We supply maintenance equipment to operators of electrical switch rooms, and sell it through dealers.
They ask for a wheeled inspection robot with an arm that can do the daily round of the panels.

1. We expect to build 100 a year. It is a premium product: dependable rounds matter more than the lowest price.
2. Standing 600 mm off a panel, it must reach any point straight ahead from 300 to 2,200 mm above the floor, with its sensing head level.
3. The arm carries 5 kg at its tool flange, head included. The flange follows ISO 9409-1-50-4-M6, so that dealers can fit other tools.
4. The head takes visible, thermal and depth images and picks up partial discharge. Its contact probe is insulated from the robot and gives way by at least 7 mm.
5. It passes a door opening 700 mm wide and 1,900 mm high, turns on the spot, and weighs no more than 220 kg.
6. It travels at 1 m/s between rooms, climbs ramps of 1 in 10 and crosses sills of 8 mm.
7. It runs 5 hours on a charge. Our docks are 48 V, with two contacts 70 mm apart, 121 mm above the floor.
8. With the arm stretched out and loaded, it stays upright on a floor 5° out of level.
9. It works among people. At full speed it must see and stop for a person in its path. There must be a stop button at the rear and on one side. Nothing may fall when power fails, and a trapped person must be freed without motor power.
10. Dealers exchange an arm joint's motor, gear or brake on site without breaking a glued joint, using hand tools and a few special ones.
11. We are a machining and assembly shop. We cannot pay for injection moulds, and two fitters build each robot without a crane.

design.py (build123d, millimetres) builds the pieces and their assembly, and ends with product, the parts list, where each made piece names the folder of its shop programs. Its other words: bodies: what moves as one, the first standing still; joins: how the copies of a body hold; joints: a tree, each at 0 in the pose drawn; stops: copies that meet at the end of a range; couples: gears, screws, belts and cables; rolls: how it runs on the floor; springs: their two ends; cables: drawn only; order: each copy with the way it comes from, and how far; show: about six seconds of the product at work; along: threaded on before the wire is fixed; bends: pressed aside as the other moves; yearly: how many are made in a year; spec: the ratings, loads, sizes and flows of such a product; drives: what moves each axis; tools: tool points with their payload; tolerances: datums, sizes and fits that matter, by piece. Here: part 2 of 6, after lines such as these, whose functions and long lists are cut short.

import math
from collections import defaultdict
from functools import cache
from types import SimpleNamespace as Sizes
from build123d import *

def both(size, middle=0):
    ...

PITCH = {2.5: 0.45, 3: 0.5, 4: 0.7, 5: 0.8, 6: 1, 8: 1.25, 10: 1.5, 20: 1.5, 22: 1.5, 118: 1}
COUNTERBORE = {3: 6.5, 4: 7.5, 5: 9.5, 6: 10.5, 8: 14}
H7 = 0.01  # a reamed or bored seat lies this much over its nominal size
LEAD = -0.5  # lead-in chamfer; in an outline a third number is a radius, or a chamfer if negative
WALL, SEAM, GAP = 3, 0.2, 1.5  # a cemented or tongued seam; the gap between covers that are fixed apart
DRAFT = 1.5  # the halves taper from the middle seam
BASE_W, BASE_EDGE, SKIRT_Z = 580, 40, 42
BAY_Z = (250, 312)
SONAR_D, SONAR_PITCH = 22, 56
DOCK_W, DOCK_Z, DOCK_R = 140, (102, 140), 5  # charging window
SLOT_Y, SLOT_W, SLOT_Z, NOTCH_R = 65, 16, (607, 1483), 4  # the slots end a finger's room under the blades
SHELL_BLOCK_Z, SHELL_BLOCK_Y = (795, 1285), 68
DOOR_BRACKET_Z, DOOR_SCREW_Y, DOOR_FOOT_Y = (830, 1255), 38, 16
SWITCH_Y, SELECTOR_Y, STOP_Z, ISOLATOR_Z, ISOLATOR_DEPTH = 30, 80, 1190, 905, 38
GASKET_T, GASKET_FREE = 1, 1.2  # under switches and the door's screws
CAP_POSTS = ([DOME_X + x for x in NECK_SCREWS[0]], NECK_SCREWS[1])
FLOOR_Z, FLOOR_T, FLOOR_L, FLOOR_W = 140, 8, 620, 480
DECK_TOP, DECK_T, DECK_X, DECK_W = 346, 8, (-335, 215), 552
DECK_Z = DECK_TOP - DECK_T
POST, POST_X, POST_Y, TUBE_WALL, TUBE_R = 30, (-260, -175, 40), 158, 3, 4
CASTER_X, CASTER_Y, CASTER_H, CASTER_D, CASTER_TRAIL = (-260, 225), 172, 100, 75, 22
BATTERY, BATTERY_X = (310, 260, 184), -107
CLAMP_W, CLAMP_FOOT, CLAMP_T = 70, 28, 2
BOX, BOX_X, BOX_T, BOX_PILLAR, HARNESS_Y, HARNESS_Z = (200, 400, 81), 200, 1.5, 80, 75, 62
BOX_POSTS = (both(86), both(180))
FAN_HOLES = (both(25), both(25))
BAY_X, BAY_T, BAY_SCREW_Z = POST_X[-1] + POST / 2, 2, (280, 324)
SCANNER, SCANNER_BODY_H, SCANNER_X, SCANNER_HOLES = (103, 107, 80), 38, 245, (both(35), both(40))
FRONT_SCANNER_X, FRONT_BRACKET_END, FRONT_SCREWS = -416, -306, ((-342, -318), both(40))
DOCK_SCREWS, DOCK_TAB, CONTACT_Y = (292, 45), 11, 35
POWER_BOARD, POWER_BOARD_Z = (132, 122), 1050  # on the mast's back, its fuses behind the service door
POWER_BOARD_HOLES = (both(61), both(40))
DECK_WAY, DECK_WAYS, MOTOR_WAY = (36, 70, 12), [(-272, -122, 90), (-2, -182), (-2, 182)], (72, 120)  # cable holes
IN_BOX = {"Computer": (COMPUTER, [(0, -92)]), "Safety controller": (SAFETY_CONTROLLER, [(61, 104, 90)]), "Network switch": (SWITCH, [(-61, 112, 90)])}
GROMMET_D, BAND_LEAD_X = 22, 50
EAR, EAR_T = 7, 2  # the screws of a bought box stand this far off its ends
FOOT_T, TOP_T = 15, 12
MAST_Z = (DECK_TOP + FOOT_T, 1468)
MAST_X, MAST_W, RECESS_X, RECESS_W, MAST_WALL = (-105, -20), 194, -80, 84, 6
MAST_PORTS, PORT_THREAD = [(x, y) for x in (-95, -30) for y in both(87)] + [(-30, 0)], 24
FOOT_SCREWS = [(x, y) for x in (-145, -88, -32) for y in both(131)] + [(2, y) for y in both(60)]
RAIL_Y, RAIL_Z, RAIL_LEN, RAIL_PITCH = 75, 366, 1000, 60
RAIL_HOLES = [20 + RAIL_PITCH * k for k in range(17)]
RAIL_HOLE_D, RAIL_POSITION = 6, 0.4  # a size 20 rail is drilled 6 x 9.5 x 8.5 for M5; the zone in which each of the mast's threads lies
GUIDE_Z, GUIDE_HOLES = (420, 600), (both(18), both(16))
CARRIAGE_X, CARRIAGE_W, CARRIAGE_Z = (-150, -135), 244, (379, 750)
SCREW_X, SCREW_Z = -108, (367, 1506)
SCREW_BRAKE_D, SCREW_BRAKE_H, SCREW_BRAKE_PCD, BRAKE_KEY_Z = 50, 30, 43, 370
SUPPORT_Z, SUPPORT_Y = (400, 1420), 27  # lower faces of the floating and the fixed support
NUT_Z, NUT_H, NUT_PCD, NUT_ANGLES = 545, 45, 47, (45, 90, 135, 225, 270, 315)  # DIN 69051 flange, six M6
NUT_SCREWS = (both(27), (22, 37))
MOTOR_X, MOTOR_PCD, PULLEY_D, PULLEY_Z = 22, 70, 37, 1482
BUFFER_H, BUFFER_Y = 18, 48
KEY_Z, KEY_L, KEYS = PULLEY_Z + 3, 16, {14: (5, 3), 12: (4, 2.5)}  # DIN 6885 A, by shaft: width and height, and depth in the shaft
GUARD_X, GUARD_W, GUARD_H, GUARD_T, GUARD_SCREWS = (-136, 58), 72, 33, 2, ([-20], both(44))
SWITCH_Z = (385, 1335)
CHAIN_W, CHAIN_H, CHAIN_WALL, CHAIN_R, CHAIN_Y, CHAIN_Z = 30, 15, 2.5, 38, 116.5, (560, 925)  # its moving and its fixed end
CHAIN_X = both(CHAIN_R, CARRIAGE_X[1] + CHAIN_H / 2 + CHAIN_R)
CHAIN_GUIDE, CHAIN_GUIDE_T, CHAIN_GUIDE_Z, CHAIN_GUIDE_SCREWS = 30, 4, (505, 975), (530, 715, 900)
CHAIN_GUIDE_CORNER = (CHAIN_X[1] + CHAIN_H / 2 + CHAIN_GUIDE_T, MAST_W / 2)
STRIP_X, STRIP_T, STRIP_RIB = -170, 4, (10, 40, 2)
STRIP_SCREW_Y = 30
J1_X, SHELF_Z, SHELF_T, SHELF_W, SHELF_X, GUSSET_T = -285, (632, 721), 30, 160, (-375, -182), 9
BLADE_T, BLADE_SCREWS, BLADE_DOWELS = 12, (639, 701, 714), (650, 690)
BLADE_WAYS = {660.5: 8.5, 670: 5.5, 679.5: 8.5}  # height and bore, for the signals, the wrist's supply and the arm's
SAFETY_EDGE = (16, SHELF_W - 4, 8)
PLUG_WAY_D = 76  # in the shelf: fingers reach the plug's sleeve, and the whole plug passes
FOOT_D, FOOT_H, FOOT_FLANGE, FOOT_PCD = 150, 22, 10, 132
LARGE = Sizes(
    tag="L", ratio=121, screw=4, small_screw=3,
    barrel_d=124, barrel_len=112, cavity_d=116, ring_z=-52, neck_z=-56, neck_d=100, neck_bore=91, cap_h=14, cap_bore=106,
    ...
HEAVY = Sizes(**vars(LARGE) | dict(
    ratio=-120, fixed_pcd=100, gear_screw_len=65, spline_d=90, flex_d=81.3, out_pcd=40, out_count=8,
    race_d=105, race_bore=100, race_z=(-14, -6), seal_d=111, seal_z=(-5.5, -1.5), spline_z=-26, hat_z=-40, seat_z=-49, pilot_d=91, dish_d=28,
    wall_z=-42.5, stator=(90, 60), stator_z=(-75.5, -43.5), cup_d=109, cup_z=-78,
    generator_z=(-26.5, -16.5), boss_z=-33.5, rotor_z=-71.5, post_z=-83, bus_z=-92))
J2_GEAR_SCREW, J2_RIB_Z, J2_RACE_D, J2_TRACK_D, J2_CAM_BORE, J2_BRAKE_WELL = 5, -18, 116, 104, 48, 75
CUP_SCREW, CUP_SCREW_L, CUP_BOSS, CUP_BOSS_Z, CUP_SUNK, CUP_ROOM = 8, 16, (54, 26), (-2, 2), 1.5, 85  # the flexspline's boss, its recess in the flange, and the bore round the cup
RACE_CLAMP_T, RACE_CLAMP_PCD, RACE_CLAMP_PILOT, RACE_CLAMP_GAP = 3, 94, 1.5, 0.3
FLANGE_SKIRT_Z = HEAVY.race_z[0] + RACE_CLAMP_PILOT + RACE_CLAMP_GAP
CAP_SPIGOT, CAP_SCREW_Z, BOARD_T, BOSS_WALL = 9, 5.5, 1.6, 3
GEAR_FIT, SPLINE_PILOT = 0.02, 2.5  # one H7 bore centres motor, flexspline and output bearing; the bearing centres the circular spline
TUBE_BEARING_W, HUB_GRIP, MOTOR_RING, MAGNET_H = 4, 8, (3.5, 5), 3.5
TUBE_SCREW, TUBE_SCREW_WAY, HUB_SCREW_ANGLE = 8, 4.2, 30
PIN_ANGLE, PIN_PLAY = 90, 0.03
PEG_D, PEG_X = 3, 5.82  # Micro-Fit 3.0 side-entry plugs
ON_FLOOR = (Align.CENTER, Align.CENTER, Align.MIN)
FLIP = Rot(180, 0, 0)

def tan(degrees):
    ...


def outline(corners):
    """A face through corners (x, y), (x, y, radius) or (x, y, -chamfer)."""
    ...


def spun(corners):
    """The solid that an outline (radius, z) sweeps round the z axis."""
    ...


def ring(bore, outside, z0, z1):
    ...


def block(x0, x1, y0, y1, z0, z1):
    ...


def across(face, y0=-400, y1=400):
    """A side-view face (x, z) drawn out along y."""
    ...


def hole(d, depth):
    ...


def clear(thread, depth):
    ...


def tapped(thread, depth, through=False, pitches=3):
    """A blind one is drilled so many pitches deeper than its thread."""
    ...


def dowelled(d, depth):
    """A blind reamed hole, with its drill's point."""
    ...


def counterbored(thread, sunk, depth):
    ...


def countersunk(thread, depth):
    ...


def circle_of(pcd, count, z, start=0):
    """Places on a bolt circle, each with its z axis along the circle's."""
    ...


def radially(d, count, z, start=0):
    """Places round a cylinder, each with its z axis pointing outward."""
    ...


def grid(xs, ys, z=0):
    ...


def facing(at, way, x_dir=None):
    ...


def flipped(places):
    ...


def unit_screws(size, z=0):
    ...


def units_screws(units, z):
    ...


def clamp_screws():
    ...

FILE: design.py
def make_caster_fork():
    axle = CASTER_D / 2 - CASTER_H
    leg = outline([(24, -18), (-22, -18), (CASTER_TRAIL - 14, axle - 11, 10), (CASTER_TRAIL + 13, axle - 11, 10)])
    with BuildPart() as fork:
        add(spun([(0, -14.05), (18.05, -14.05), (18.05, -11), (21.1, -9), (18.05, -7), (18.05, -6), (27, -6), (27, -16), (25, -19), (0, -19)]))
        for y in (-17, 14):
            add(across(leg, y, y + 3))
        add(facing((CASTER_TRAIL, 0, axle), (0, 1, 0)) * ring(0, 10, -19, 19))
    return fork.part


def make_caster_wheel():
    with BuildPart() as wheel:
        add(spun([(5.04, -13.9), (12, -13.9), (12, -12.5), (CASTER_D / 2, -12.5, 6), (CASTER_D / 2, 12.5, 6), (12, 12.5), (12, 13.9), (5.04, 13.9)]))
    return wheel.part


def make_battery():
    with BuildPart() as pack:
        Box(*BATTERY, align=ON_FLOOR)
        fillet(pack.edges().filter_by(Axis.Z), 8)
        add(block(-BATTERY[0] / 2 - 16, -BATTERY[0] / 2, -112, -72, 130, 152))  # power plug
    return pack.part


def bent(corners, t, radius):
    """The section of a strip of thickness t that lies to the left of a line through corners."""
    points = [Vector(*c) for c in corners]
    ways = [(b - a).normalized() for a, b in zip(points, points[1:])]
    left = [Vector(-w.Y, w.X) * t for w in ways]
    turns = [a.cross(b).Z > 0 for a, b in zip(ways, ways[1:])]
    near = [(p.X, p.Y, radius + t * turn) for p, turn in zip(points[1:-1], turns)]
    far = [(*tuple(p + a + b)[:2], radius + t * (not turn)) for p, a, b, turn in zip(points[1:-1], left, left[1:], turns)]
    return outline([corners[0], *near, corners[-1], tuple(points[-1] + left[-1])[:2], *far[::-1], tuple(points[0] + left[0])[:2]])


def make_battery_clamp():
    t, top = CLAMP_T, BATTERY[2]
    with BuildPart() as clamp:
        add(across(bent([(-16, top), (2, top), (2, 0), (CLAMP_FOOT, 0)], t, 2), *both(CLAMP_W / 2)))
        with Locations(*clamp_screws()):
            clear(6, t)
    return clamp.part


def fan_places():
    """On the inside of the box's end walls, z pointing in."""
    return [facing((0, side * (BOX[1] / 2 - BOX_T), 44), (0, -side, 0), (1, 0, 0)) for side in (-1, 1)]


def harness_holes():
    """On the outside of the box's front wall."""
    return [facing((-BOX[0] / 2, y, HARNESS_Z), (-1, 0, 0)) for y in both(HARNESS_Y)]


def make_electronics_box():
    length, width, height = BOX
    t, x, y = BOX_T, length / 2, width / 2
    with BuildPart() as box:
        add(across(bent([(-x, height), (-x, 0), (x, 0), (x, height)], t, 2), *both(y - 6)))
        add(Rot(0, 0, 90) * across(bent([(-y, height), (-y, 0), (y, 0), (y, height)], t, 2), *both(x - 6)))
        with Locations(*units_screws(IN_BOX, t), *grid(*BOX_POSTS, t)):
            clear(4, t)
        for at in fan_places():
            with Locations(*[at * spot for spot in grid(*FAN_HOLES)]):
                clear(4, t)
            for k, span in enumerate((30, 46, 52, 46, 30)):
                add(at * Solid.extrude(Pos(0, 9 * (k - 2), 0) * outline([(a * span / 2, b * 3, 3) for a, b in ((-1, -1), (1, -1), (1, 1), (-1, 1))]), (0, 0, -t)), mode=Mode.SUBTRACT)
        with Locations(*harness_holes()):
            hole(GROMMET_D, t)
    return box.part


def make_box_lid():
    with BuildPart() as lid:
        with BuildSketch():
            RectangleRounded(*BOX[:2], 4)
        extrude(amount=BOX_T)
        with Locations(*grid(*BOX_POSTS, BOX_T)):
            clear(4, BOX_T)
    return lid.part


def bay_plate(z, rear, flange_top, screw_z):
    """A plate that fills the base behind the posts, with a flange up against them."""
    side = BASE_W / 2 - WALL - 1
    rake = rear - side * tan(DRAFT)
    with BuildPart() as plate:
        add(across(bent([(BAY_X, flange_top), (BAY_X, z), (100, z)], BAY_T, 2), *both(side)))
        with BuildSketch(Plane.XY.offset(z)):
            add(outline([(90, -side), (rake, -side, 38), (rear, 0), (rake, side, 38), (90, side)]))
        extrude(amount=BAY_T)
        with Locations(*[facing((BAY_X + BAY_T, y, screw_z), (1, 0, 0)) for y in both(POST_Y)]):
            clear(3, BAY_T)
    return plate.part


def scanner_screws(z, x=SCANNER_X):
    return [Pos(x, 0, 0) * at for at in grid(*SCANNER_HOLES, z)]


def front_screws(z):
    return grid(*FRONT_SCREWS, z)


def make_scanner_bracket():
    """Under the deck's front tongue, and out through the skirt."""
    front, rear, y = FRONT_SCANNER_X - SCANNER[0] / 2, FRONT_BRACKET_END, SCANNER[1] / 2
    with BuildPart() as bracket:
        with BuildSketch(Plane.XY.offset(DECK_Z - DECK_T)):
            add(outline([(front, -y, 12), (rear, -y, 4), (rear, y, 4), (front, y, 12)]))
            with Locations((FRONT_SCANNER_X, 0)):
                Circle(GROMMET_D / 2, mode=Mode.SUBTRACT)
        extrude(amount=DECK_T)
        with Locations(*scanner_screws(DECK_Z, FRONT_SCANNER_X), *front_screws(DECK_Z)):
            clear(5, DECK_T)
    return bracket.part


def make_bay_floor():
    return bay_plate(BAY_Z[0] - BAY_T, 324, BAY_Z[1] - 0.5, BAY_SCREW_Z[0])


def make_bay_roof():
    plate = bay_plate(BAY_Z[1], 306, DECK_Z - 6, BAY_SCREW_Z[1])
    with BuildPart() as roof:
        add(plate)
        with BuildSketch(Plane.XY.offset(BAY_Z[1])), Locations((SCANNER_X, 0)):
            RectangleRounded(SCANNER[0] + 3, SCANNER[1] + 3, 12)
        extrude(amount=BAY_T, mode=Mode.SUBTRACT)
    return roof.part


def make_scanner():
    """Its base lies on z = 0, and its sockets in a well there."""
    length, width, height = SCANNER
    with BuildPart() as scanner:
        with BuildSketch():
            RectangleRounded(length, width, 12)
        extrude(amount=SCANNER_BODY_H)
        add(spun([(0, SCANNER_BODY_H), (38, SCANNER_BODY_H), (43, height - 8), (43, height, 3), (0, height)]))
        with Locations(*flipped(grid(*SCANNER_HOLES))):
            hole(5, 10)
        with Locations(FLIP):
            hole(GROMMET_D + 4, 3)
    return scanner.part


def contact_places():
    return [facing((349, y, sum(DOCK_Z) / 2), (1, 0, 0), (0, 1, 0)) for y in both(CONTACT_Y)]


def make_dock_block():
    with BuildPart() as dock:
        with BuildSketch(Plane.YZ.offset(DOCK_SCREWS[0] - 12)):
            with Locations((0, sum(DOCK_Z) / 2)):
                RectangleRounded(DOCK_W, DOCK_Z[1] - DOCK_Z[0], DOCK_R)
        extrude(amount=349 - DOCK_SCREWS[0] + 12)
        add(block(270, 335, -80, 80, 90, DOCK_Z[1] - DOCK_TAB), mode=Mode.SUBTRACT)
        with Locations(*flipped(grid([DOCK_SCREWS[0]], both(DOCK_SCREWS[1]), DOCK_Z[1] - DOCK_TAB))):
            clear(5, DOCK_TAB)
        with Locations(*[at * spot for at in contact_places() for spot in grid(both(15), [0])]):
            hole(5, 14)  # heat-set insert M4
        with Locations(*contact_places()):
            hole(7, 14)  # lead
    return dock.part


def make_charge_contact():
    with BuildPart() as contact:
        with BuildSketch():
            RectangleRounded(48, 26, 3)
        extrude(amount=4)
        with Locations(*grid(both(15), [0], 4)):
            countersunk(4, 4)
    return contact.part


def boxed(size):
    """A bought unit with a flange at each end and a row of sockets on each side."""
    length, width, height = size
    with BuildPart() as unit:
        Box(length, width - 6, height, align=ON_FLOOR)
        with BuildSketch():
            RectangleRounded(length + 4 * EAR - 2, min(width - 6, 30), 4)
        extrude(amount=EAR_T)
        add(block(*both(length * 0.35), *both(width / 2), height * 0.4, height * 0.4 + 10))
        with Locations(*unit_screws(size, EAR_T)):
            clear(4, EAR_T)
    return unit.part


def make_fan():
    with BuildPart() as fan:
        with BuildSketch():
            RectangleRounded(60, 60, 4)
            Circle(28, mode=Mode.SUBTRACT)
            Circle(13)
            with PolarLocations(20, 7):
                Rectangle(18, 5, rotation=25)
        extrude(amount=15)
        with Locations(*grid(*FAN_HOLES, 15)):
            hole(4, 15)
    return fan.part


def make_power_board():
    with BuildPart() as board:
        with BuildSketch():
            RectangleRounded(*POWER_BOARD, 3)
            with Locations(*grid(*POWER_BOARD_HOLES)):
                Circle(1.6, mode=Mode.SUBTRACT)
        extrude(amount=BOARD_T)
    return board.part


def make_sonar():
    with BuildPart() as sonar:
        add(spun([(0, -26), (SONAR_D / 2, -26), (SONAR_D / 2, 0), (SONAR_D / 2 + 1.5, 0), (SONAR_D / 2 + 1.5, 1.5, 1), (0, 1.5)]))
    return sonar.part


def lock_nut(d, height):
    with BuildPart() as nut:
        with BuildSketch():
            RegularPolygon(d / 2 + 2.5, 6, major_radius=False)
            Circle(d / 2, mode=Mode.SUBTRACT)
        extrude(amount=height)
    return nut.part


def make_switch_nut():
    return lock_nut(22, 6)


def gasket(bore, outside):
    with BuildPart() as washer:
        add(ring(bore, outside, 0, GASKET_FREE))
    return washer.part


def make_switch_gasket():
    return gasket(22.2, 29)


def make_door_washer():
    return gasket(4.3, 8)


def make_grommet():
    r = GROMMET_D / 2 + 0.15
    with BuildPart() as bush:
        add(spun([(8, 2, 0.8), (r + 3, 2, 0.8), (r + 3, 0), (r, 0), (r, -FLOOR_T - 1.5, LEAD), (8, -FLOOR_T - 1.5, 0.8)]))
    return bush.part


def make_edge_guard():
    width, length, radius = DECK_WAY
    with BuildPart() as guard:
        for grown, height in ((0.15, -DECK_T), (3, 2)):
            with BuildSketch():
                RectangleRounded(width + 2 * grown, length + 2 * grown, radius + grown)
                RectangleRounded(width - 3, length - 3, radius - 1.5, mode=Mode.SUBTRACT)
            extrude(amount=height)
    return guard.part


def make_release_button():
    """M22 x 1.5, for a 22 hole."""
    with BuildPart() as button:
        add(spun([(0, -42), (10, -42), (10, -14), (11, -14), (11, 0), (15, 0), (15, 9, 1.5), (11, 9), (11, 7), (0, 7)]))
    return button.part


def make_axis_selector():
    """M22 x 1.5, for a 22 hole."""
    with BuildPart() as selector:
        add(spun([(0, -42), (10, -42), (10, -14), (11, -14), (11, 0), (15, 0), (15, 9, 1.5), (0, 9)]))
        add(block(-3, 3, -11, 11, 9, 22))
    return selector.part


def make_stop_button():
    """M22 x 1.5, for a 22 hole."""
    with BuildPart() as button:
        add(spun([(0, -42), (10, -42), (10, -14), (11, -14), (11, 0), (15, 0), (15, 8), (10, 8), (10, 16), (20, 16, 1), (20, 26, 6), (0, 28)]))
    return button.part


def make_isolator():
    """Its body lies behind the wall, below z = 0; its M22 x 1.5 collar and its knob pass a 22 hole."""
    with BuildPart() as switch:
        with BuildSketch():
            RectangleRounded(46, 46, 4)
        extrude(amount=-ISOLATOR_DEPTH)
        add(spun([(0, 0), (11, 0), (11, 12), (10, 12), (10, 16), (0, 16)]))
        add(block(-4, 4, -9, 9, 16, 28))
    return switch.part


FRONT, BACK = (-1, 0, 0), (1, 0, 0)


def on_front(x, ys, zs):
    return [facing((x, y, z), FRONT, (0, 0, 1)) for y in ys for z in zs]


def on_back(x, ys, zs):
    return [facing((x, y, z), BACK, (0, 0, 1)) for y in ys for z in zs]


def mast_section():
    """The extrusion: its rail seats are 2 proud, and its screw ports at the tap's core size."""
    front, back, y, w = MAST_X[0] - 2, MAST_X[1], MAST_W / 2, MAST_WALL
    with BuildSketch() as section:
        add(outline([(front, -y, 1), (back, -y, 2), (back, y, 2), (front, y, 1), (front, RECESS_W / 2, 1), (RECESS_X, RECESS_W / 2, 3),
                     (RECESS_X, -RECESS_W / 2, 3), (front, -RECESS_W / 2, 1)]))
        for s in (-1, 1):
            room = [(front + 14, RECESS_W / 2 + w), (back - w, RECESS_W / 2 + w), (back - w, y - 19), (back - 19, y - 19), (back - 19, y - w),
                    (front + 21, y - w), (front + 21, y - 17), (front + 14, y - 17)]
            add(outline([(a, s * b, 3) for a, b in room]), mode=Mode.SUBTRACT)
        room = [(back - w, RECESS_W / 2), (back - w, 9), (back - 19, 9), (back - 19, -9), (back - w, -9), (back - w, -RECESS_W / 2),
                (RECESS_X + 10, -RECESS_W / 2), (RECESS_X + 10, RECESS_W / 2)]
        add(outline([(a, b, 3) for a, b in room]), mode=Mode.SUBTRACT)
        with Locations(*MAST_PORTS):
            Circle((8 - PITCH[8]) / 2, mode=Mode.SUBTRACT)
    return section.face()


def rail_screws(x):
    return on_front(x, both(RAIL_Y), [RAIL_Z + z for z in RAIL_HOLES])


def support_screws(x):
    return on_front(x, both(SUPPORT_Y), (SUPPORT_Z[0] + 10, SUPPORT_Z[1] + 6, SUPPORT_Z[1] + 21))


def switch_places():
    return [facing((MAST_X[0] + 25, -MAST_W / 2, z), (0, -1, 0), (1, 0, 0)) for z in SWITCH_Z]


def chain_places():
    """The drag chain's ends face each other: on the carriage's back, and on the guide at the mast's side."""
    return facing((CARRIAGE_X[1], CHAIN_Y, CHAIN_Z[0]), BACK, (0, 0, 1)), facing((CHAIN_X[1] + CHAIN_H / 2, CHAIN_Y, CHAIN_Z[1]), FRONT, (0, 0, 1))


def chain_screws(end, z=0):
    return [end * at for at in grid((24, 34), [0], z)]


def chain_guide_screws(rise):
    return [facing((CHAIN_GUIDE_CORNER[0] - 18, MAST_W / 2 + rise, z), (0, 1, 0)) for z in CHAIN_GUIDE_SCREWS]


POWER_PLACE = facing((MAST_X[1], 0, POWER_BOARD_Z), BACK, (0, -1, 0))


def power_board_screws(z):
    return [POWER_PLACE * at for at in grid(*POWER_BOARD_HOLES, z)]


def rail_edges():
    """The left rail lies against its edge; the right one is set from it."""
    return [10 - RAIL_Y, RAIL_Y - 10.3]


def mast_ends():
    return [at for x, y in MAST_PORTS for at in (Pos(x, y, MAST_Z[1]), Pos(x, y, MAST_Z[0]) * FLIP)]


def make_mast():
    section = mast_section()
    with BuildPart() as mast:
        extrude(Pos(0, 0, MAST_Z[0]) * section, MAST_Z[1] - MAST_Z[0], dir=(0, 0, 1))
        for edge, side in zip(rail_edges(), both(MAST_W)):  # rail seats
            add(block(MAST_X[0] - 5, MAST_X[0], edge, side, 0, 2000), mode=Mode.SUBTRACT)
        with Locations(*rail_screws(MAST_X[0])):
            tapped(5, 12, through=True)
        with Locations(*support_screws(RECESS_X)):
            tapped(6, 10, through=True)
        with Locations(*on_back(MAST_X[1], both(SHELL_BLOCK_Y), SHELL_BLOCK_Z), *on_back(MAST_X[1], both(DOOR_FOOT_Y), DOOR_BRACKET_Z)):
            tapped(5, MAST_WALL, through=True)
        with Locations(*[at * spot for at in switch_places() for spot in grid([0], both(5))], *power_board_screws(0)):
            tapped(3, MAST_WALL, through=True)
        with Locations(*chain_guide_screws(0)):
            tapped(4, MAST_WALL, through=True)
        with Locations(*mast_ends()):
            tapped(8, PORT_THREAD, through=True)
    return mast.part


def buffer_places(z):
    return grid([sum(CARRIAGE_X) / 2], both(BUFFER_Y), z)


def strip_screws(x):
    return on_front(x, both(STRIP_SCREW_Y), (MAST_Z[0] - FOOT_T / 2, MAST_Z[1] + TOP_T / 2))


SCREW_BRAKE_PLACE = Pos(SCREW_X, 0, MAST_Z[0])


def screw_brake_screws(z):
    return circle_of(SCREW_BRAKE_PCD, 3, z)


def make_foot_plate():
    with BuildPart() as plate:
        with BuildSketch(Plane.XY.offset(DECK_TOP)):
            add(outline([(STRIP_X + STRIP_T, -142, 10), (18, -142, 10), (18, 142, 10), (STRIP_X + STRIP_T, 142, 10)]))
        extrude(amount=FOOT_T)
        with Locations(*[Pos(x, y, MAST_Z[0]) for x, y in FOOT_SCREWS]):
            clear(8, FOOT_T)
        with Locations(*[Pos(x, y, DECK_TOP) * FLIP for x, y in MAST_PORTS]):
            counterbored(8, 8.5, FOOT_T)
        with Locations(*buffer_places(MAST_Z[0])):
            tapped(4, FOOT_T, through=True)
        with Locations(*[SCREW_BRAKE_PLACE * at for at in screw_brake_screws(0)]):
            tapped(3, 8)
        with Locations(*strip_screws(STRIP_X + STRIP_T)[::2]):
            tapped(4, 11)
    return plate.part


def make_top_plate():
    top, tongue = MAST_Z[1] + TOP_T, SLOT_Y - SLOT_W / 2 - 12
    half = [(STRIP_X + STRIP_T, -tongue, 3), (CARRIAGE_X[0] - 2, -tongue - 8, 11), (CARRIAGE_X[0] - 2, -100, 8), (MAST_X[1] + 5, -100, 20), (60, -62, 12)]
    with BuildPart() as plate:
        with BuildSketch(Plane.XY.offset(MAST_Z[1])):
            add(outline(half + [(x, -y, r) for x, y, r in half[::-1]]))
            with Locations((MOTOR_X, 0)):
                SlotCenterToCenter(2, 50.1, mode=Mode.SUBTRACT)  # the motor slides to tension the belt
        extrude(amount=TOP_T)
        with Locations(Pos(SCREW_X, 0, top)):
            hole(20, TOP_T)
        with Locations(*[Pos(x, y, top) for x, y in MAST_PORTS]):
            counterbored(8, 6, TOP_T)
        with Locations(*[Pos(MOTOR_X, 0, 0) * at for at in circle_of(MOTOR_PCD, 4, top, 45)]):
            hole(7, TOP_T)
        with Locations(*grid(*CAP_POSTS, top)):
            tapped(6, TOP_T, through=True)
        with Locations(*buffer_places(top), *grid(*GUARD_SCREWS, top)):
            tapped(4, TOP_T, through=True)
        with Locations(*strip_screws(STRIP_X + STRIP_T)[1::2]):
            tapped(4, 11)
    return plate.part


def make_front_strip():
    with BuildPart() as strip:
        add(block(STRIP_X, STRIP_X + STRIP_T, *both(SLOT_Y - SLOT_W / 2), DECK_TOP + 1, SLOT_Z[1] - 1))
        with Locations(*strip_screws(STRIP_X)):
            countersunk(4, STRIP_T)
    return strip.part


def make_strip_rib():
    depth, width, wall = STRIP_RIB
    with BuildPart() as rib:
        with BuildSketch(Plane.XY.offset(MAST_Z[0] + 3)):
            Rectangle(depth, width)
            Rectangle(depth - 2 * wall, width - 2 * wall, mode=Mode.SUBTRACT)
        extrude(amount=MAST_Z[1] - MAST_Z[0] - 6)
    return rib.part


def make_belt_guard():
    length, (x, ys) = GUARD_X[1] - GUARD_X[0], GUARD_SCREWS
    with BuildPart() as guard:
        with BuildSketch(), Locations((x[0], 0)):
            RectangleRounded(16, 2 * ys[1] + 12, 5)
        extrude(amount=4)
        for inset, mode in ((0, Mode.ADD), (GUARD_T, Mode.SUBTRACT)):
            with BuildSketch(), Locations((sum(GUARD_X) / 2, 0)):
                RectangleRounded(length - 2 * inset, GUARD_W - 2 * inset, 10 - inset)
            extrude(amount=GUARD_H - inset, mode=mode)
        with Locations(*grid(*GUARD_SCREWS, 4)):
            clear(4, 4)
    return guard.part


def make_brush():
    """It closes the slot from end to end; the bristles are drawn parted where the blade stands."""
    with BuildPart() as brush:
        add(block(*both(0.75), SLOT_Y - 19, SLOT_Y + 9, SLOT_Z[0] - 2, MAST_Z[1] - 3))
        add(block(*both(1), SLOT_Y - BLADE_T / 2 - 0.5, SLOT_Y + 9, SHELF_Z[0] - 0.5, SHELF_Z[1] + 0.5), mode=Mode.SUBTRACT)
    return brush.part


def make_rail():
    """Size 20, along x; z = 0 on the mast."""
    with BuildPart() as rail:
        with BuildSketch(Plane.YZ):
            add(outline([(-10, 0), (10, 0), (10, 6), (7.5, 9), (7.5, 11), (10, 14), (10, 17.5, -1), (-10, 17.5, -1), (-10, 14), (-7.5, 11), (-7.5, 9), (-10, 6)]))
        extrude(amount=RAIL_LEN)
        with Locations(*grid(RAIL_HOLES, [0], 17.5)):
            hole(COUNTERBORE[5], 8.5)
            hole(RAIL_HOLE_D, 17.5)
    return rail.part


def make_guide_block():
    with BuildPart() as guide:
        with BuildSketch(Plane.YZ):
            add(outline([(-22, 4.6), (-10.04, 4.6), (-10.04, 6.02), (-7.54, 9.02), (-7.54, 10.98), (-10.04, 13.98), (-10.04, 17.55), (10.04, 17.55), (10.04, 13.98),
                         (7.54, 10.98), (7.54, 9.02), (10.04, 6.02), (10.04, 4.6), (22, 4.6), (22, 30, -1), (-22, 30, -1)]))
        extrude(amount=38.75, both=True)
        with Locations(*grid(*GUIDE_HOLES, 30)):
            hole(5, 8)
    return guide.part


def guide_places():
    return on_front(MAST_X[0], both(RAIL_Y), GUIDE_Z)


def nut_screws(z):
    return [Pos(SCREW_X, 0, z) * Rot(0, 0, a) * Pos(NUT_PCD / 2, 0, 0) * FLIP for a in NUT_ANGLES]


def bracket_screws(x):
    return on_front(x, NUT_SCREWS[0], [NUT_Z + z for z in NUT_SCREWS[1]])

def make_carriage():
    front, back = CARRIAGE_X
    with BuildPart() as plate:
        with BuildSketch(Plane.YZ.offset(front)):
            with Locations((0, sum(CARRIAGE_Z) / 2)):
                RectangleRounded(CARRIAGE_W, CARRIAGE_Z[1] - CARRIAGE_Z[0], 8)
            with Locations((0, 470), (0, 675)):
                RectangleRounded(76, 100, 14, mode=Mode.SUBTRACT)
            with Locations((SLOT_Y + 12, sum(BLADE_DOWELS) / 2)):
                RectangleRounded(36, 28, 5, mode=Mode.SUBTRACT)  # the arm's cables bend here
        extrude(amount=back - front)
        with Locations(*[at * Pos(0, 0, MAST_X[0] - front) * spot for at in guide_places() for spot in grid(*GUIDE_HOLES)]):
            counterbored(5, 5.5, back - front)
        with Locations(*bracket_screws(front)):
            counterbored(6, 6.5, back - front)
        with Locations(*on_back(back, both(SLOT_Y), BLADE_SCREWS)):
            counterbored(6, 6.5, back - front)
        with Locations(*on_back(back, both(SLOT_Y), BLADE_DOWELS)):
            hole(6 + H7, back - front)
        with Locations(*chain_screws(chain_places()[0])):
            tapped(3, back - front, through=True)
    return plate.part


def make_nut_bracket():
    with BuildPart() as bracket:
        with BuildSketch(Plane.XY.offset(NUT_Z)):
            add(outline([(CARRIAGE_X[1], -35), (RECESS_X - 4, -35, 6), (RECESS_X - 4, 35, 6), (CARRIAGE_X[1], 35)]))
            with Locations((SCREW_X, 0)):
                Circle(18.1, mode=Mode.SUBTRACT)
        extrude(amount=NUT_H)
        with Locations(*nut_screws(NUT_Z)):
            tapped(6, 12)
        with Locations(*bracket_screws(CARRIAGE_X[1])):
            tapped(6, 13)
    return bracket.part


def key_shape(shaft, play=0):
    """A parallel key on the +x side of its shaft, from z = 0 up."""
    width, depth = KEYS[shaft]
    side = outline([(a * (width / 2 + play), z, width / 2 + play) for a, z in ((-1, -play), (1, -play), (1, KEY_L + play), (-1, KEY_L + play))])
    return Solid.extrude(Plane.YZ.offset(shaft / 2 - depth) * side, (width, 0, 0))


def make_key(shaft):
    with BuildPart() as key:
        add(key_shape(shaft))
    return key.part


def make_ball_screw():
    (low, top), (floating, fixed) = SCREW_Z, SUPPORT_Z
    with BuildPart() as screw:
        add(spun([(0, low), (6, low, LEAD), (6, floating), (7.5, floating, LEAD), (7.5, floating + 20), (10, floating + 20), (10, fixed), (7.5, fixed),
                  (7.5, MAST_Z[1]), (6, MAST_Z[1]), (6, top, LEAD), (0, top)]))
        for z in (BRAKE_KEY_Z, KEY_Z):
            add(Pos(0, 0, z) * key_shape(12, 0.01), mode=Mode.SUBTRACT)
    return screw.part


def make_ball_nut():
    with BuildPart() as nut:
        with BuildSketch(Plane.XY.offset(NUT_Z - 10)):
            Circle(29)
            Rectangle(44, 60, mode=Mode.INTERSECT)
        extrude(amount=10)
        add(ring(0, 36, NUT_Z, NUT_Z + 42))
        add(ring(0, 20.1, 0, 2000), mode=Mode.SUBTRACT)
        with Locations(*[Pos(-SCREW_X, 0, 0) * at for at in nut_screws(NUT_Z - 10)]):
            clear(6, 10)
    return nut.part


def support_race(length, play=0):
    return spun([(7.5 * (not play), 0), (10 + play, 0), (10 + play, 4), (12 + play, 6), (10 + play, 8), (10 + play, length), (7.5 * (not play), length)])


def support(length, holes):
    """BK15 or BF15: the housing with the bearings' outer rings."""
    depth = RECESS_X - SCREW_X
    with BuildPart() as housing:
        with BuildSketch():
            add(outline([(depth, -35), (depth, 35), (depth - 38, 35), (depth - 38, 20), (-20, 20, -3), (-20, -20, -3), (depth - 38, -20), (depth - 38, -35)]))
        extrude(amount=length)
        add(support_race(length, 0.05), mode=Mode.SUBTRACT)
        with Locations(*on_front(depth - 38, both(SUPPORT_Y), holes)):
            counterbored(6, 6.5, 38)
    return housing.part


def make_fixed_support():
    return support(27, (6, 21))


def make_floating_support():
    return support(20, (10,))


def make_fixed_race():
    """The angular-contact pair's inner rings with their lock nut."""
    with BuildPart() as race:
        add(support_race(28))
        add(ring(15, 24, 28, 36))
    return race.part


def make_floating_race():
    with BuildPart() as race:
        add(support_race(20))
    return race.part


def screw_brake_hub(play):
    hub, disc, low, top = 10 + play, SCREW_BRAKE_PCD / 2 - 3.5 + play, 5 - play, SCREW_BRAKE_H
    return spun([(0, low), (disc, low), (disc, 8 + play), (hub, 8 + play), (hub, top), (0, top)])


def make_screw_brake():
    """On the screw itself, so that the lift is held without the belt."""
    with BuildPart() as brake:
        Cylinder(SCREW_BRAKE_D / 2, SCREW_BRAKE_H, align=ON_FLOOR)
        add(screw_brake_hub(0.2), mode=Mode.SUBTRACT)
        with Locations(*screw_brake_screws(SCREW_BRAKE_H)):
            clear(3, SCREW_BRAKE_H)
    return brake.part


def keyway(shaft, length):
    key, sunk = KEYS[shaft]
    return block(0, shaft / 2 + key - sunk + 0.3, *both(key / 2 + 0.01), 0, length)


def make_screw_brake_disc():
    with BuildPart() as disc:
        add(screw_brake_hub(0))
        add(Pos(0, 0, SCREW_BRAKE_H) * socket(12.02, SCREW_BRAKE_H), mode=Mode.SUBTRACT)
        add(keyway(12, SCREW_BRAKE_H), mode=Mode.SUBTRACT)
    return disc.part


def make_lift_motor():
    """60 flange, 50 pilot, 70 circle; z = 0 at the flange."""
    with BuildPart() as motor:
        with BuildSketch():
            RectangleRounded(60, 60, 4)
        extrude(amount=-135)
        add(ring(0, 50, 0, 3))
        add(block(-10, 10, 30, 44, -120, -92))  # plugs
        add(spun([(0, -20.05), (9.05, -20.05), (9.05, -9.95), (7.05, -9.95), (7.05, 3), (0, 3)]), mode=Mode.SUBTRACT)
        with Locations(*circle_of(MOTOR_PCD, 4, 0, 45)):
            hole(5, 11)
    return motor.part


def make_lift_motor_shaft():
    with BuildPart() as shaft:
        add(spun([(0, -20), (9, -20), (9, -10), (7, -10), (7, 35, LEAD), (0, 35)]))
        add(Pos(0, 0, KEY_Z - MAST_Z[1]) * key_shape(14, 0.01), mode=Mode.SUBTRACT)
    return shaft.part


def pulley(shaft):
    """HTD 5M, 24 teeth, drawn plain."""
    r, bore = PULLEY_D / 2, shaft + 0.02
    with BuildPart() as wheel:
        add(spun([(bore / 2, 0), (15, 0), (15, 8), (r + 3.5, 8), (r + 3.5, 9), (r, 9), (r, 25), (r + 3.5, 25), (r + 3.5, 26), (bore / 2, 26)]))
        add(keyway(shaft, 26), mode=Mode.SUBTRACT)
        with Locations(facing((0, -15, 4), (0, -1, 0))):
            hole(4, 15)
    return wheel.part


def make_screw_pulley():
    return pulley(12)


def make_motor_pulley():
    return pulley(14)


def make_belt():
    with BuildPart() as belt:
        with BuildSketch():
            SlotCenterToCenter(MOTOR_X - SCREW_X, PULLEY_D + 4)
            SlotCenterToCenter(MOTOR_X - SCREW_X, PULLEY_D, mode=Mode.SUBTRACT)
        extrude(amount=15)
    return belt.part


def make_buffer():
    with BuildPart() as buffer:
        add(spun([(0, -10), (2, -10), (2, 0), (7.5, 0), (7.5, BUFFER_H, 2), (0, BUFFER_H)]))
    return buffer.part


def make_limit_switch():
    with BuildPart() as switch:
        add(block(-53, 8, -9, 9, 0, 17))
        add(block(-53, -24, -9, 9, 0, 1.5), mode=Mode.SUBTRACT)  # it senses the passing guide block across this gap
        with Locations(*grid([0], both(5), 17)):
            clear(3, 17)
    return switch.part


def make_chain_end():
    """The chain leaves along -x; each cable is tied to a tooth of the comb."""
    with BuildPart() as end:
        add(block(0, 16, *both(CHAIN_W / 2), 0, CHAIN_H))
        add(block(0, 16, *both(CHAIN_W / 2 - CHAIN_WALL), CHAIN_WALL, CHAIN_H - CHAIN_WALL), mode=Mode.SUBTRACT)
        add(block(16, 48, *both(CHAIN_W / 2), 0, CHAIN_WALL))
        for y in (-7, 0, 7):
            add(block(41, 48, *both(1, y), 0, CHAIN_WALL), mode=Mode.SUBTRACT)
        with Locations(*chain_screws(Pos(), CHAIN_WALL)):
            countersunk(3, CHAIN_WALL)
    return end.part


CHAIN_GUIDE_PLACE = Pos(*CHAIN_GUIDE_CORNER, 0) * Rot(0, 0, 90)


def make_chain_guide():
    """An angle on the mast's side, in which the chain's standing run lies."""
    leg, t, own = CHAIN_GUIDE, CHAIN_GUIDE_T, CHAIN_GUIDE_PLACE.inverse()
    with BuildPart() as guide:
        with BuildSketch(Plane.XY.offset(CHAIN_GUIDE_Z[0])):
            add(outline([(0, 0), (leg, 0), (leg, t), (t, t), (t, leg), (0, leg)]))
        extrude(amount=CHAIN_GUIDE_Z[1] - CHAIN_GUIDE_Z[0])
        with Locations(*[own * at for at in chain_guide_screws(t)]):
            countersunk(4, t)
        with Locations(*chain_screws(own * chain_places()[1])):
            tapped(3, t, through=True)
    return guide.part


def make_safety_edge():
    depth, length, height = SAFETY_EDGE
    with BuildPart() as edge:
        add(across(outline([(-depth / 2, 0), (-depth / 2, -height, 5), (depth / 2, -height, 5), (depth / 2, 0)]), *both(length / 2)))
    return edge.part


def make_blade():
    """It carries the shelf through a slot of the column."""
    with BuildPart() as blade:
        add(block(SHELF_X[1], CARRIAGE_X[0], *both(BLADE_T / 2), *SHELF_Z))
        with Locations(*on_back(CARRIAGE_X[0], [0], BLADE_SCREWS)):
            clear(6, CARRIAGE_X[0] - SHELF_X[1])
        with Locations(*on_back(CARRIAGE_X[0], [0], BLADE_DOWELS)):
            hole(6 + H7, CARRIAGE_X[0] - SHELF_X[1])
        for z, d in BLADE_WAYS.items():
            with Locations(*on_back(CARRIAGE_X[0], [0], [z])):
                hole(d, CARRIAGE_X[0] - SHELF_X[1])
    return blade.part


SHELF_BACK = 20
SHELF_SLOPE = [(SHELF_X[1] - SHELF_BACK, SHELF_Z[0]), (SHELF_X[0] + 28, SHELF_Z[1] - SHELF_T)]


def foot_dowels(z):
    return circle_of(FOOT_PCD, 2, z, 90)


def foot_screws(z):
    return flipped(circle_of(FOOT_PCD, 4, z, 45))


def shelf_pocket():
    (front, back), y = SHELF_X, SHELF_W / 2 - GUSSET_T
    return outline([(back - SHELF_BACK, -y, 12), (back - SHELF_BACK, y, 12), (front - 20, y), (front - 20, -y)])


def make_shelf():
    (front, back), (low, top), y = SHELF_X, SHELF_Z, SHELF_W / 2
    with BuildPart() as shelf:
        with BuildSketch(Plane.XY.offset(low)):
            add(outline([(back, -y), (back, y), (front, y, y), (front, -y, y)]))
        extrude(amount=top - low)
        with BuildSketch(Plane.XY.offset(low)):  # between the gussets
            add(shelf_pocket())
        extrude(amount=top - SHELF_T - low, mode=Mode.SUBTRACT)
        add(across(outline([*SHELF_SLOPE, (front - 20, top - SHELF_T), (front - 20, low)])), mode=Mode.SUBTRACT)
        middle = Pos(J1_X, 0, 0)
        with Locations(middle * Pos(0, 0, top)):
            hole(PLUG_WAY_D, SHELF_T)
        with Locations(*[middle * at for at in foot_screws(top - SHELF_T)]):
            counterbored(8, 10, SHELF_T)
        with Locations(*[middle * at for at in foot_dowels(top)]):
            hole(6 + H7, 10)
        with Locations(*on_back(back, both(SLOT_Y), BLADE_SCREWS)):
            tapped(6, 12)
        with Locations(*on_back(back, both(SLOT_Y), BLADE_DOWELS)):
            dowelled(6, 10)
        for z, d in BLADE_WAYS.items():
            with Locations(*on_back(back, [SLOT_Y], [z])):
                hole(d, SHELF_BACK + 12)
    return shelf.part


# ================================================================ the arm's joints
def fixed_screws(j, z):
    return circle_of(j.fixed_pcd, j.fixed_count, z, 180 / j.fixed_count)


def output_screws(j, z):
    return circle_of(j.out_pcd, j.out_count, z, 180 / j.out_count)


def link_screws(j, d):
    """Through a link's socket, of outside d, into an output flange; z = 0 at the socket's face. None stands on the y axis, where a neck or barrel may lie.
    The ten carry the link: at peak torque and as much tilting moment each has 1 kN, or 115 MPa, of shear in the large joints, and 100 MPa in the small."""
    return [at for at in radially(d, 12, j.radial_z - j.face_z) if abs(at.position.X) > 1]


def link_pins(j, d):
    """One pin clocks the link. It lies in an open slot of the spigot, so socket and flange are made apart, and any two go together."""
    return radially(d, 1, j.radial_z - j.face_z, PIN_ANGLE)


def pin_slot(j, turn=0):
    half, r = (j.pin + PIN_PLAY) / 2, j.spigot_d / 2
    inner = r - j.pin_depth - half
    return Rot(0, 0, PIN_ANGLE + turn) * outline([(inner, -half, half), (r + j.pin, -half), (r + j.pin, half), (inner, half, half)])


def slot_depth(j):
    return j.spigot_z - j.radial_z + j.pin / 2 + 1


def dish_z(j):
    return j.face_z + 6.5


def tube_screw(j, d):
    """In an output flange, opposite the pin."""
    return radially(d, 1, j.face_z + 3, PIN_ANGLE + 180)[0]


def tube_screw_sunk(j):
    """How deep in the flange its thread begins."""
    return (j.spigot_d - j.tube[0]) / 2 - TUBE_SCREW - 2


def hub_screw(j, d):
    return radially(d, 1, j.brake_z - 3, HUB_SCREW_ANGLE)[0]


def posts(j, z):
    return circle_of(j.post_pcd, j.post_count, z, 180 / j.post_count)


def plate_screws(j, z):
    """They hold the rear plate on the motor housing: the pillars' studs, or in J2 three screws between the gear's."""
    return circle_of(j.fixed_pcd, 3, z, 60) if j is HEAVY else posts(j, z)


def brake_screws(j, z):
    return flipped(circle_of(j.brake_pcd, 3, z))


def generator_screws(j, z):
    return circle_of(j.generator_pcd, 4, z, 45)


def cap_screws(j, d):
    """About the barrel's open end, z pointing out of it."""
    return radially(d, 3, -CAP_SCREW_Z, 60)


def rear_bearing_z(j):
    return j.plate_z + 2.5


def tube_bearing_z(j):
    return j.encoder_z + 3.5


def magnet_z(j):
    return tube_bearing_z(j) - 0.5 - MAGNET_H


def shaft_end_z(j):
    return tube_bearing_z(j) + TUBE_BEARING_W + 0.5


def make_circular_spline(j):
    bore, pilot, r, low = (j.flex_d + 1) / 2, (j.race_bore - H7) / 2, j.spline_d / 2, j.spline_z - SPLINE_PILOT
    with BuildPart() as spline:
        add(spun([(bore, low), (pilot, low, LEAD), (pilot, j.spline_z), (r, j.spline_z), (r, -1), (bore, -1)]))
        with Locations(*output_screws(j, -1)):
            clear(j.screw, 20)
    return spline.part


def make_flexspline(j):
    r, rim, z, top = j.flex_d / 2, j.race_d / 2 + 2, j.hat_z, j.generator_z[1]
    with BuildPart() as hat:
        add(spun([(r, top), (r, z + 1.2), (rim, z + 1.2), (rim, j.race_z[0]), (j.gear_d / 2, j.race_z[0]), (j.gear_d / 2, z), (rim, z),
                  (rim, z + 0.6), (r - 0.6, z + 0.6), (r - 0.6, top)]))
        with Locations(*fixed_screws(j, j.race_z[0])):
            clear(j.screw, 5)
    return hat.part


def make_wave_generator(j):
    with BuildPart() as generator:
        add(ring(j.shaft_d + 0.02, j.flex_d - 1.3, *j.generator_z))
        with Locations(*generator_screws(j, j.generator_z[1])):
            counterbored(3, 3.5, 20)
    return generator.part


def raceway(j, play):
    r, z = j.race_d / 2 + play, sum(j.race_z) / 2
    return [(r, z - 2), (r + 2, z), (r, z + 2)]


def make_outer_race(j):
    r, (low, top) = j.race_d / 2 + 0.04, j.race_z
    with BuildPart() as race:
        add(spun([(r, low), *raceway(j, 0.04), (r, top), (j.gear_d / 2, top), (j.gear_d / 2, low)]))
        with Locations(*fixed_screws(j, top)):
            clear(j.screw, 20)
    return race.part


def make_inner_race(j):
    r, low, top = j.race_d / 2, j.race_z[0] + 1, j.spline_z
    with BuildPart() as race:
        add(spun([(r, low), *raceway(j, 0), (r, top), (j.race_bore / 2, top), (j.race_bore / 2, low)]))
        with Locations(*output_screws(j, top)):
            hole(j.screw, top - low)
    return race.part


def make_seal_ring(j):
    """It clamps the output bearing's outer ring and holds the lip seal."""
    low, bore, seat, r = j.race_z[1], j.race_d / 2 + 1, j.seal_d / 2, j.gear_d / 2 - 0.1
    hub = seat + (1.3 if j is LARGE else 1.1)
    with BuildPart() as seal_ring:
        add(spun([(bore, low), (r, low, LEAD), (r, j.seal_flange_z), (hub, j.seal_flange_z), (hub, j.seal_z[1]), (seat, j.seal_z[1], -0.3),
                  (seat, j.seal_z[0]), (bore, j.seal_z[0])]))
        with Locations(*fixed_screws(j, j.seal_flange_z)):
            clear(j.screw, 5)
    return seal_ring.part


def make_lip_seal(j):
    with BuildPart() as seal:
        add(ring((J2_TRACK_D if j is HEAVY else j.spline_d) - 0.4, j.seal_d + 0.2, *j.seal_z))
    return seal.part


def output_head_z(j):
    return j.spigot_z - j.screw - (1.5 if j is LARGE else 1)


def race_clamp_screws(z):
    return flipped(circle_of(RACE_CLAMP_PCD, 12, z))


def flange_back(j):
    """An output flange's outline, from its bore to the link's face. It lies on the circular spline; J2's takes the cup, and its skirt carries the bearing."""
    tube = j.tube[0] / 2 + 0.02
    if j is HEAVY:
        recess, room, seat, track, face = (CUP_BOSS[0] + GEAR_FIT) / 2, CUP_ROOM / 2, (j.race_bore - H7) / 2, J2_TRACK_D / 2, CUP_BOSS_Z[1]
        return [(tube, face, LEAD), (recess, face), (recess, face - CUP_SUNK, -0.3), (room, face - CUP_SUNK, 1), (room, FLANGE_SKIRT_Z, LEAD),
                (seat, FLANGE_SKIRT_Z, LEAD), (seat, j.race_z[1]), (track, j.race_z[1]), (track, j.face_z, LEAD)]
    pilot, boss, rim = j.flex_d / 2 + 0.48, j.spline_d / 2 - 0.5, j.rim_d / 2
    return [(tube, -2.5, LEAD), (pilot, -2.5, LEAD), (pilot, -1), (boss, -1), (boss, 0.5), (rim, 0.5, LEAD), (rim, j.face_z, LEAD)]


def make_output_flange(j):
    tube, bore = (d / 2 for d in j.tube)
    spigot, top, dish, way_in = j.spigot_d / 2 - 0.02, j.spigot_z, j.dish_d / 2, tube_screw_sunk(j)
    with BuildPart() as flange:
        add(spun([*flange_back(j), (spigot, j.face_z), (spigot, top, LEAD), (dish, top, LEAD), (dish, dish_z(j)), (tube + 0.02, dish_z(j), -0.3)]))
        if j is HEAVY:
            with Locations(*output_screws(j, top)):
                tapped(CUP_SCREW, top - CUP_BOSS_Z[1], through=True)
            with Locations(*race_clamp_screws(FLANGE_SKIRT_Z)):
                tapped(3, 7)
        else:
            with Locations(*output_screws(j, top)):
                counterbored(j.screw, top - output_head_z(j), top + 1)
        with Locations(*[Pos(0, 0, j.face_z) * at for at in link_screws(j, 2 * spigot)]):
            tapped(j.screw, 3 * j.screw + 1)
        with Locations(tube_screw(j, 2 * spigot)):
            add(spun([(0, 0.1), (TUBE_SCREW_WAY / 2, 0.1), (TUBE_SCREW_WAY / 2, -way_in), (0, -way_in - 0.3 * TUBE_SCREW_WAY)]), mode=Mode.SUBTRACT)
            tapped(3, spigot - bore, through=True)
        with BuildSketch(Plane.XY.offset(top)):
            add(pin_slot(j))
        extrude(amount=-slot_depth(j), mode=Mode.SUBTRACT)
    return flange.part


def make_cable_bush(j):
    r = j.tube[1] / 2
    with BuildPart() as bush:
        add(spun([(r - 0.7, -2), (r + 0.02, -2, -0.3), (r + 0.02, 5), (r + 2.5, 5), (r + 2.5, 6), (r - 0.7, 6, 0.8)]))
    return bush.part


def make_centre_tube(j):
    """It shields the cables from the rotor and brings the output's angle to the rear, where it runs in a bearing."""
    with BuildPart() as tube:
        add(ring(j.tube[1], j.tube[0], magnet_z(j), dish_z(j)))
    return tube.part


def make_motor_housing(j):
    lip, seat, stator = j.bearing[1] / 2 - 2, j.bearing[1] / 2 + 0.015, j.stator[0] / 2 + 0.03
    r, cup, boss = (j.gear_d - H7) / 2, j.cup_d / 2, j.bearing[1] / 2 + BOSS_WALL
    nose = [(boss, j.boss_z, LEAD), (boss, j.hat_z)] if j.boss_z > j.hat_z else []  # the front bearing lies inside the gear
    step = [(r, j.seat_z), (cup, j.seat_z - 1)] if j is HEAVY else [(r, j.seat_z, LEAD), (cup, j.seat_z)]
    with BuildPart() as housing:
        add(spun([(lip, j.boss_z), *nose, (r, j.hat_z, LEAD), *step, (cup, j.cup_z, LEAD),
                  (stator, j.cup_z, LEAD), (stator, j.stator_z[1]), (stator - 2, j.stator_z[1]), (stator - 2, j.wall_z), (seat, j.wall_z, LEAD),
                  (seat, j.wall_z + j.bearing[2]), (lip, j.wall_z + j.bearing[2])]))
        with Locations(*fixed_screws(j, j.hat_z)):
            clear(J2_GEAR_SCREW if j is HEAVY else j.screw, j.hat_z - j.cup_z)
        with Locations(*flipped(plate_screws(j, j.cup_z))):
            tapped(j.small_screw, 8)
    return housing.part


def make_rear_plate(j):
    lip, seat, spigot, cup = j.bearing[1] / 2 - 2.5, j.bearing[1] / 2 + 0.015, j.stator[0] / 2, j.cup_d / 2
    top, floor, mouth = j.cup_z + 1.5, rear_bearing_z(j) - 0.8, rear_bearing_z(j) + j.bearing[2] + 1
    boss, pad, pad_z, well = j.bearing[1] / 2 + BOSS_WALL, j.stator[1] / 2 - 1, j.rotor_z - 1 if j is HEAVY else top, J2_BRAKE_WELL / 2
    back = [(well, j.plate_z), (well, j.post_z, LEAD)] if j is HEAVY else []
    steps = [(pad, top), (pad, pad_z, LEAD)] if j is HEAVY else []  # for the brake's threads
    steps += [(boss, pad_z), (boss, mouth, LEAD)] if mouth > top else []  # the rear bearing lies inside the winding
    with BuildPart() as plate:
        add(spun([(lip, j.plate_z), *back, (cup, j.post_z, LEAD), (cup, j.cup_z), (spigot, j.cup_z), (spigot, top, LEAD), *steps, (seat, mouth, LEAD), (seat, floor), (lip, floor)]))
        with Locations(*plate_screws(j, j.cup_z)):
            clear(j.small_screw, 20)
        if j is HEAVY:
            with Locations(*fixed_screws(j, j.cup_z)):
                clear(J2_GEAR_SCREW, 20)
            with Locations(*flipped(posts(j, j.post_z))):
                tapped(j.small_screw, top - j.post_z, through=True)
        with Locations(*brake_screws(j, j.plate_z)):
            tapped(j.small_screw, pad_z - j.plate_z, through=True)
        with Locations(Pos(0, j.lead_r, top)):
            hole(j.lead_d, 20)  # the motor's leads, in their sleeve
    return plate.part


def make_rotor_shaft(j):
    r, bore, collar, nose, (front, top) = j.shaft_d / 2, j.shaft_bore / 2, j.collar_d / 2, j.inner_ring / 2 - 0.2, j.generator_z
    end, step, back = shaft_end_z(j), j.plate_z - 0.5, front - 6
    with BuildPart() as shaft:
        add(spun([(bore, top, LEAD), (r - 0.01, top, LEAD), (r - 0.01, front), (collar, front, LEAD), (collar, back, LEAD), (nose, back),
                  (nose, j.wall_z + j.bearing[2]), (r + 0.003, j.wall_z + j.bearing[2]), (r + 0.003, step + 1), (r - 0.52, step), (r - 0.52, end, -0.3), (bore, end, -0.3)]))  # k5 under the bearings
        with Locations(*generator_screws(j, front)):
            tapped(3, 6, through=True)
    return shaft.part


def make_stator(j):
    with BuildPart() as stator:
        add(ring(j.stator[1], j.stator[0], *j.stator_z))
    return stator.part


def make_rotor(j):
    bore, nose, r, low = j.shaft_d / 2 + 0.03, j.inner_ring / 2 - 0.2, j.stator[1] / 2 - 0.5, rear_bearing_z(j) + j.bearing[2]
    hollow = j.bearing[1] / 2 + BOSS_WALL + 1.5
    back = [(hollow, j.rotor_z), (hollow, low + 2), (nose, low + 2)] if j.rotor_z < low else [(nose, j.rotor_z)]  # J2's reaches over the rear bearing
    with BuildPart() as rotor:
        add(spun([(bore, j.wall_z), (nose, j.wall_z), (nose, j.stator_z[1] - 1), (r, j.stator_z[1] - 1), (r, j.rotor_z), *back, (nose, low), (bore, low)]))
    return rotor.part


def ball_track(j, play):
    r, width = j.inner_ring / 2 + play, j.bearing[2]
    return [(r, 0), (r, width / 2 - 1.5), (r + width / 5, width / 2), (r, width / 2 + 1.5), (r, width)]


def make_bearing_inner(j):
    with BuildPart() as inner:
        add(spun([(j.bearing[0] / 2, 0), *ball_track(j, 0), (j.bearing[0] / 2, j.bearing[2])]))
    return inner.part


def make_bearing_outer(j):
    with BuildPart() as outer:
        add(spun([(j.bearing[1] / 2, 0), *ball_track(j, 0.04), (j.bearing[1] / 2, j.bearing[2])]))
    return outer.part


def make_wave_spring(j):
    with BuildPart() as spring:
        add(ring(j.bearing[1] - 4.5, j.bearing[1] - 0.5, 0, 0.8))
    return spring.part


def brake_rotor(j):
    """The radii of its hub and its disc, and the disc's two faces."""
    return j.shaft_d / 2 + 2, j.brake_pcd / 2 - 3, j.plate_z - 4, j.plate_z - 2


def make_brake_body(j):
    hub, disc, low, top = brake_rotor(j)
    with BuildPart() as body:
        add(ring(2 * hub + 0.4, j.brake_d, j.brake_z, j.plate_z))
        add(ring(0, 2 * disc + 0.4, low - 0.2, top + 0.2), mode=Mode.SUBTRACT)
        with Locations(*brake_screws(j, j.brake_z)):
            clear(j.small_screw, 20)
    return body.part


def brake_square(j, play):
    hub = brake_rotor(j)[0] + play
    with BuildSketch() as square:
        Circle(hub)
        Rectangle(2 * hub - 2, 2 * hub - 2, mode=Mode.INTERSECT)
    return square.face()


def make_brake_hub(j):
    """The disc slides on its four flats."""
    square, low = brake_square(j, 0), shaft_end_z(j) + HUB_GRIP
    with BuildPart() as hub:
        with BuildSketch(Plane.XY.offset(low)):
            add(square)
            Circle(j.shaft_d / 2 - 0.5, mode=Mode.SUBTRACT)
        extrude(amount=j.plate_z - 1 - low)
    return hub.part


def make_brake_disc(j):
    (_, r, low, top), square = brake_rotor(j), brake_square(j, 0.03)
    with BuildPart() as disc:
        with BuildSketch(Plane.XY.offset(low)):
            Circle(r)
            add(square, mode=Mode.SUBTRACT)
        extrude(amount=top - low)
    return disc.part


def make_encoder_hub(j):
    """On the rotor shaft's end: it carries the motor's ring outside, and the centre tube's bearing inside."""
    bore, nose, seat, r = j.shaft_d / 2 - 0.51, j.shaft_d / 2 + 1.8, j.tube_bearing_d / 2 + H7, j.encoder_d / 2
    low, top, back, front = tube_bearing_z(j), shaft_end_z(j) + HUB_GRIP, j.encoder_z + MOTOR_RING[1], j.brake_z - 0.5
    spigot = r - MOTOR_RING[0] - H7
    with BuildPart() as hub:
        add(spun([(seat, low, -0.3), (spigot, low, -0.3), (spigot, back), (r, back), (r, front), (nose, front), (nose, top, -0.3), (bore, top, -0.3),
                  (bore, low + TUBE_BEARING_W), (seat, low + TUBE_BEARING_W)]))
        with Locations(hub_screw(j, 2 * r)):
            tapped(3, r - bore + 1, through=True)
    return hub.part


def tube_bearing_ring(j, d, play):
    r, width = (j.tube[0] + j.tube_bearing_d) / 4 - 0.4 + play, TUBE_BEARING_W
    with BuildPart() as race:
        add(spun([(d / 2, 0), (r, 0), (r, width / 2 - 1), (r + 0.8, width / 2), (r, width / 2 + 1), (r, width), (d / 2, width)]))
    return race.part


def make_tube_bearing_inner(j):
    return tube_bearing_ring(j, j.tube[0], 0)


def make_tube_bearing_outer(j):
    return tube_bearing_ring(j, j.tube_bearing_d, 0.04)


def make_motor_encoder(j):
    """It is read by light, so the output's magnet beside it is the only one, and neither disturbs the other."""
    width, height = MOTOR_RING
    with BuildPart() as code_ring:
        add(ring(j.encoder_d - 2 * width, j.encoder_d, j.encoder_z, j.encoder_z + height))
    return code_ring.part


def make_output_encoder(j):
    """Its chip lies 1 inside its rim and 2 from its face, in 47 to 100 mT; the chip's own trim evens that out."""
    with BuildPart() as magnet:
        add(ring(j.tube[0] + 0.05, j.magnet_d, magnet_z(j), magnet_z(j) + MAGNET_H))
    return magnet.part


def board_shape(j):
    """Its parts face the cap; the notch lets the bus cable by."""
    with BuildSketch() as shape:
        Circle(j.board_d / 2)
        Circle(j.tube[1] / 2 + 0.5, mode=Mode.SUBTRACT)
        with Locations((j.board_d / 2, 0)):
            RectangleRounded(2 * j.notch[0], j.notch[1], 2, mode=Mode.SUBTRACT)
        with Locations(*posts(j, 0)):
            Circle(j.small_screw / 2 + 0.1, mode=Mode.SUBTRACT)
        with Locations(*grid([x + PEG_X for x in j.plug_x], [j.plug_y + y for y in j.pegs])):
            Circle(PEG_D / 2, mode=Mode.SUBTRACT)
    return shape.face()


def make_drive_board(j):
    shape = board_shape(j)
    with BuildPart() as board:
        extrude(shape, BOARD_T, dir=(0, 0, 1))
    return board.part


def make_joint_cap(j):
    """z = 0 on the barrel's end, z pointing out."""
    r, spigot, bore = j.barrel_d / 2, j.cavity_d / 2 - 0.05, j.cap_bore / 2
    root, crown, rim = j.cavity_d / 2 - 1.2, bore + 3, j.cap_h - 3.5
    with BuildPart() as cap:
        add(spun([(0, j.cap_h), (crown, j.cap_h, 2.5), (crown, rim), (r - 0.5, rim, 1.5), (r - 0.5, 0),
                  (spigot, 0), (spigot, -0.6), (root, -0.6), (root, -2.6), (spigot, -2.6), (spigot, -CAP_SPIGOT, LEAD),
                  (bore, -CAP_SPIGOT, LEAD), (bore, j.cap_h - 2.5, 3), (0, j.cap_h - 2.5)]))
        with Locations(*cap_screws(j, 2 * spigot)):
            tapped(3, spigot - bore + 1, through=True)
    return cap.part


def make_cap_seal(j):
    with BuildPart() as seal:
        Torus((j.cavity_d - 3) / 2 + 0.75, 0.75)
    return seal.part


# ================================================================ J2's gear and output bearing
def make_circular_spline_j2():
    j = HEAVY
    bore, collar, r, top = (j.flex_d + 1) / 2, j.spline_d / 2, (j.gear_d - H7) / 2, j.spline_z + SPLINE_PILOT
    with BuildPart() as spline:
        add(spun([(bore, j.hat_z, LEAD), (r, j.hat_z, LEAD), (r, j.spline_z, LEAD), (collar, j.spline_z), (collar, top, LEAD), (bore, top, LEAD)]))
        with Locations(*fixed_screws(j, j.spline_z)):
            clear(J2_GEAR_SCREW, j.spline_z - j.hat_z)
    return spline.part


def make_flexspline_j2():
    j, (low, top), (boss, bore) = HEAVY, CUP_BOSS_Z, (d / 2 for d in CUP_BOSS)
    r, floor, mouth = j.flex_d / 2, low + 1, j.hat_z + 1
    with BuildPart() as cup_spline:
        add(spun([(bore, top), (boss, top, -0.3), (boss, floor), (r, floor, 1.6), (r, mouth), (r - 0.6, mouth), (r - 0.6, floor - 0.6, 1), (boss, floor - 0.6), (boss, low), (bore, low)]))
        with Locations(*output_screws(j, top)):
            clear(CUP_SCREW, top - low)
    return cup_spline.part


def make_wave_generator_j2():
    """Its hub points into the cup, and its cam is hollow for the motor's front bearing."""
    j = HEAVY
    bore, hollow, r, (face, top), low = j.shaft_d / 2 + H7, J2_CAM_BORE / 2, (j.flex_d - 1.3) / 2, j.generator_z, j.hat_z + 1
    with BuildPart() as generator:
        add(spun([(bore, top), (hollow + 4, top, LEAD), (hollow + 4, face), (r, face, LEAD), (r, low, LEAD), (hollow, low), (hollow, face), (bore, face)]))
        with Locations(*generator_screws(j, top)):
            counterbored(3, 3.5, top - face)
    return generator.part


def make_outer_race_j2():
    j = HEAVY
    r, (low, top) = j.race_d / 2 + 0.04, j.race_z
    with BuildPart() as race:
        add(spun([(r, low), *raceway(j, 0.04), (r, top), (J2_RACE_D / 2, top, LEAD), (J2_RACE_D / 2, low, LEAD)]))
    return race.part


def make_inner_race_j2():
    j = HEAVY
    r, (low, top) = j.race_d / 2, j.race_z
    with BuildPart() as race:
        add(spun([(r, low), *raceway(j, 0), (r, top), (j.race_bore / 2, top, LEAD), (j.race_bore / 2, low, LEAD)]))
    return race.part
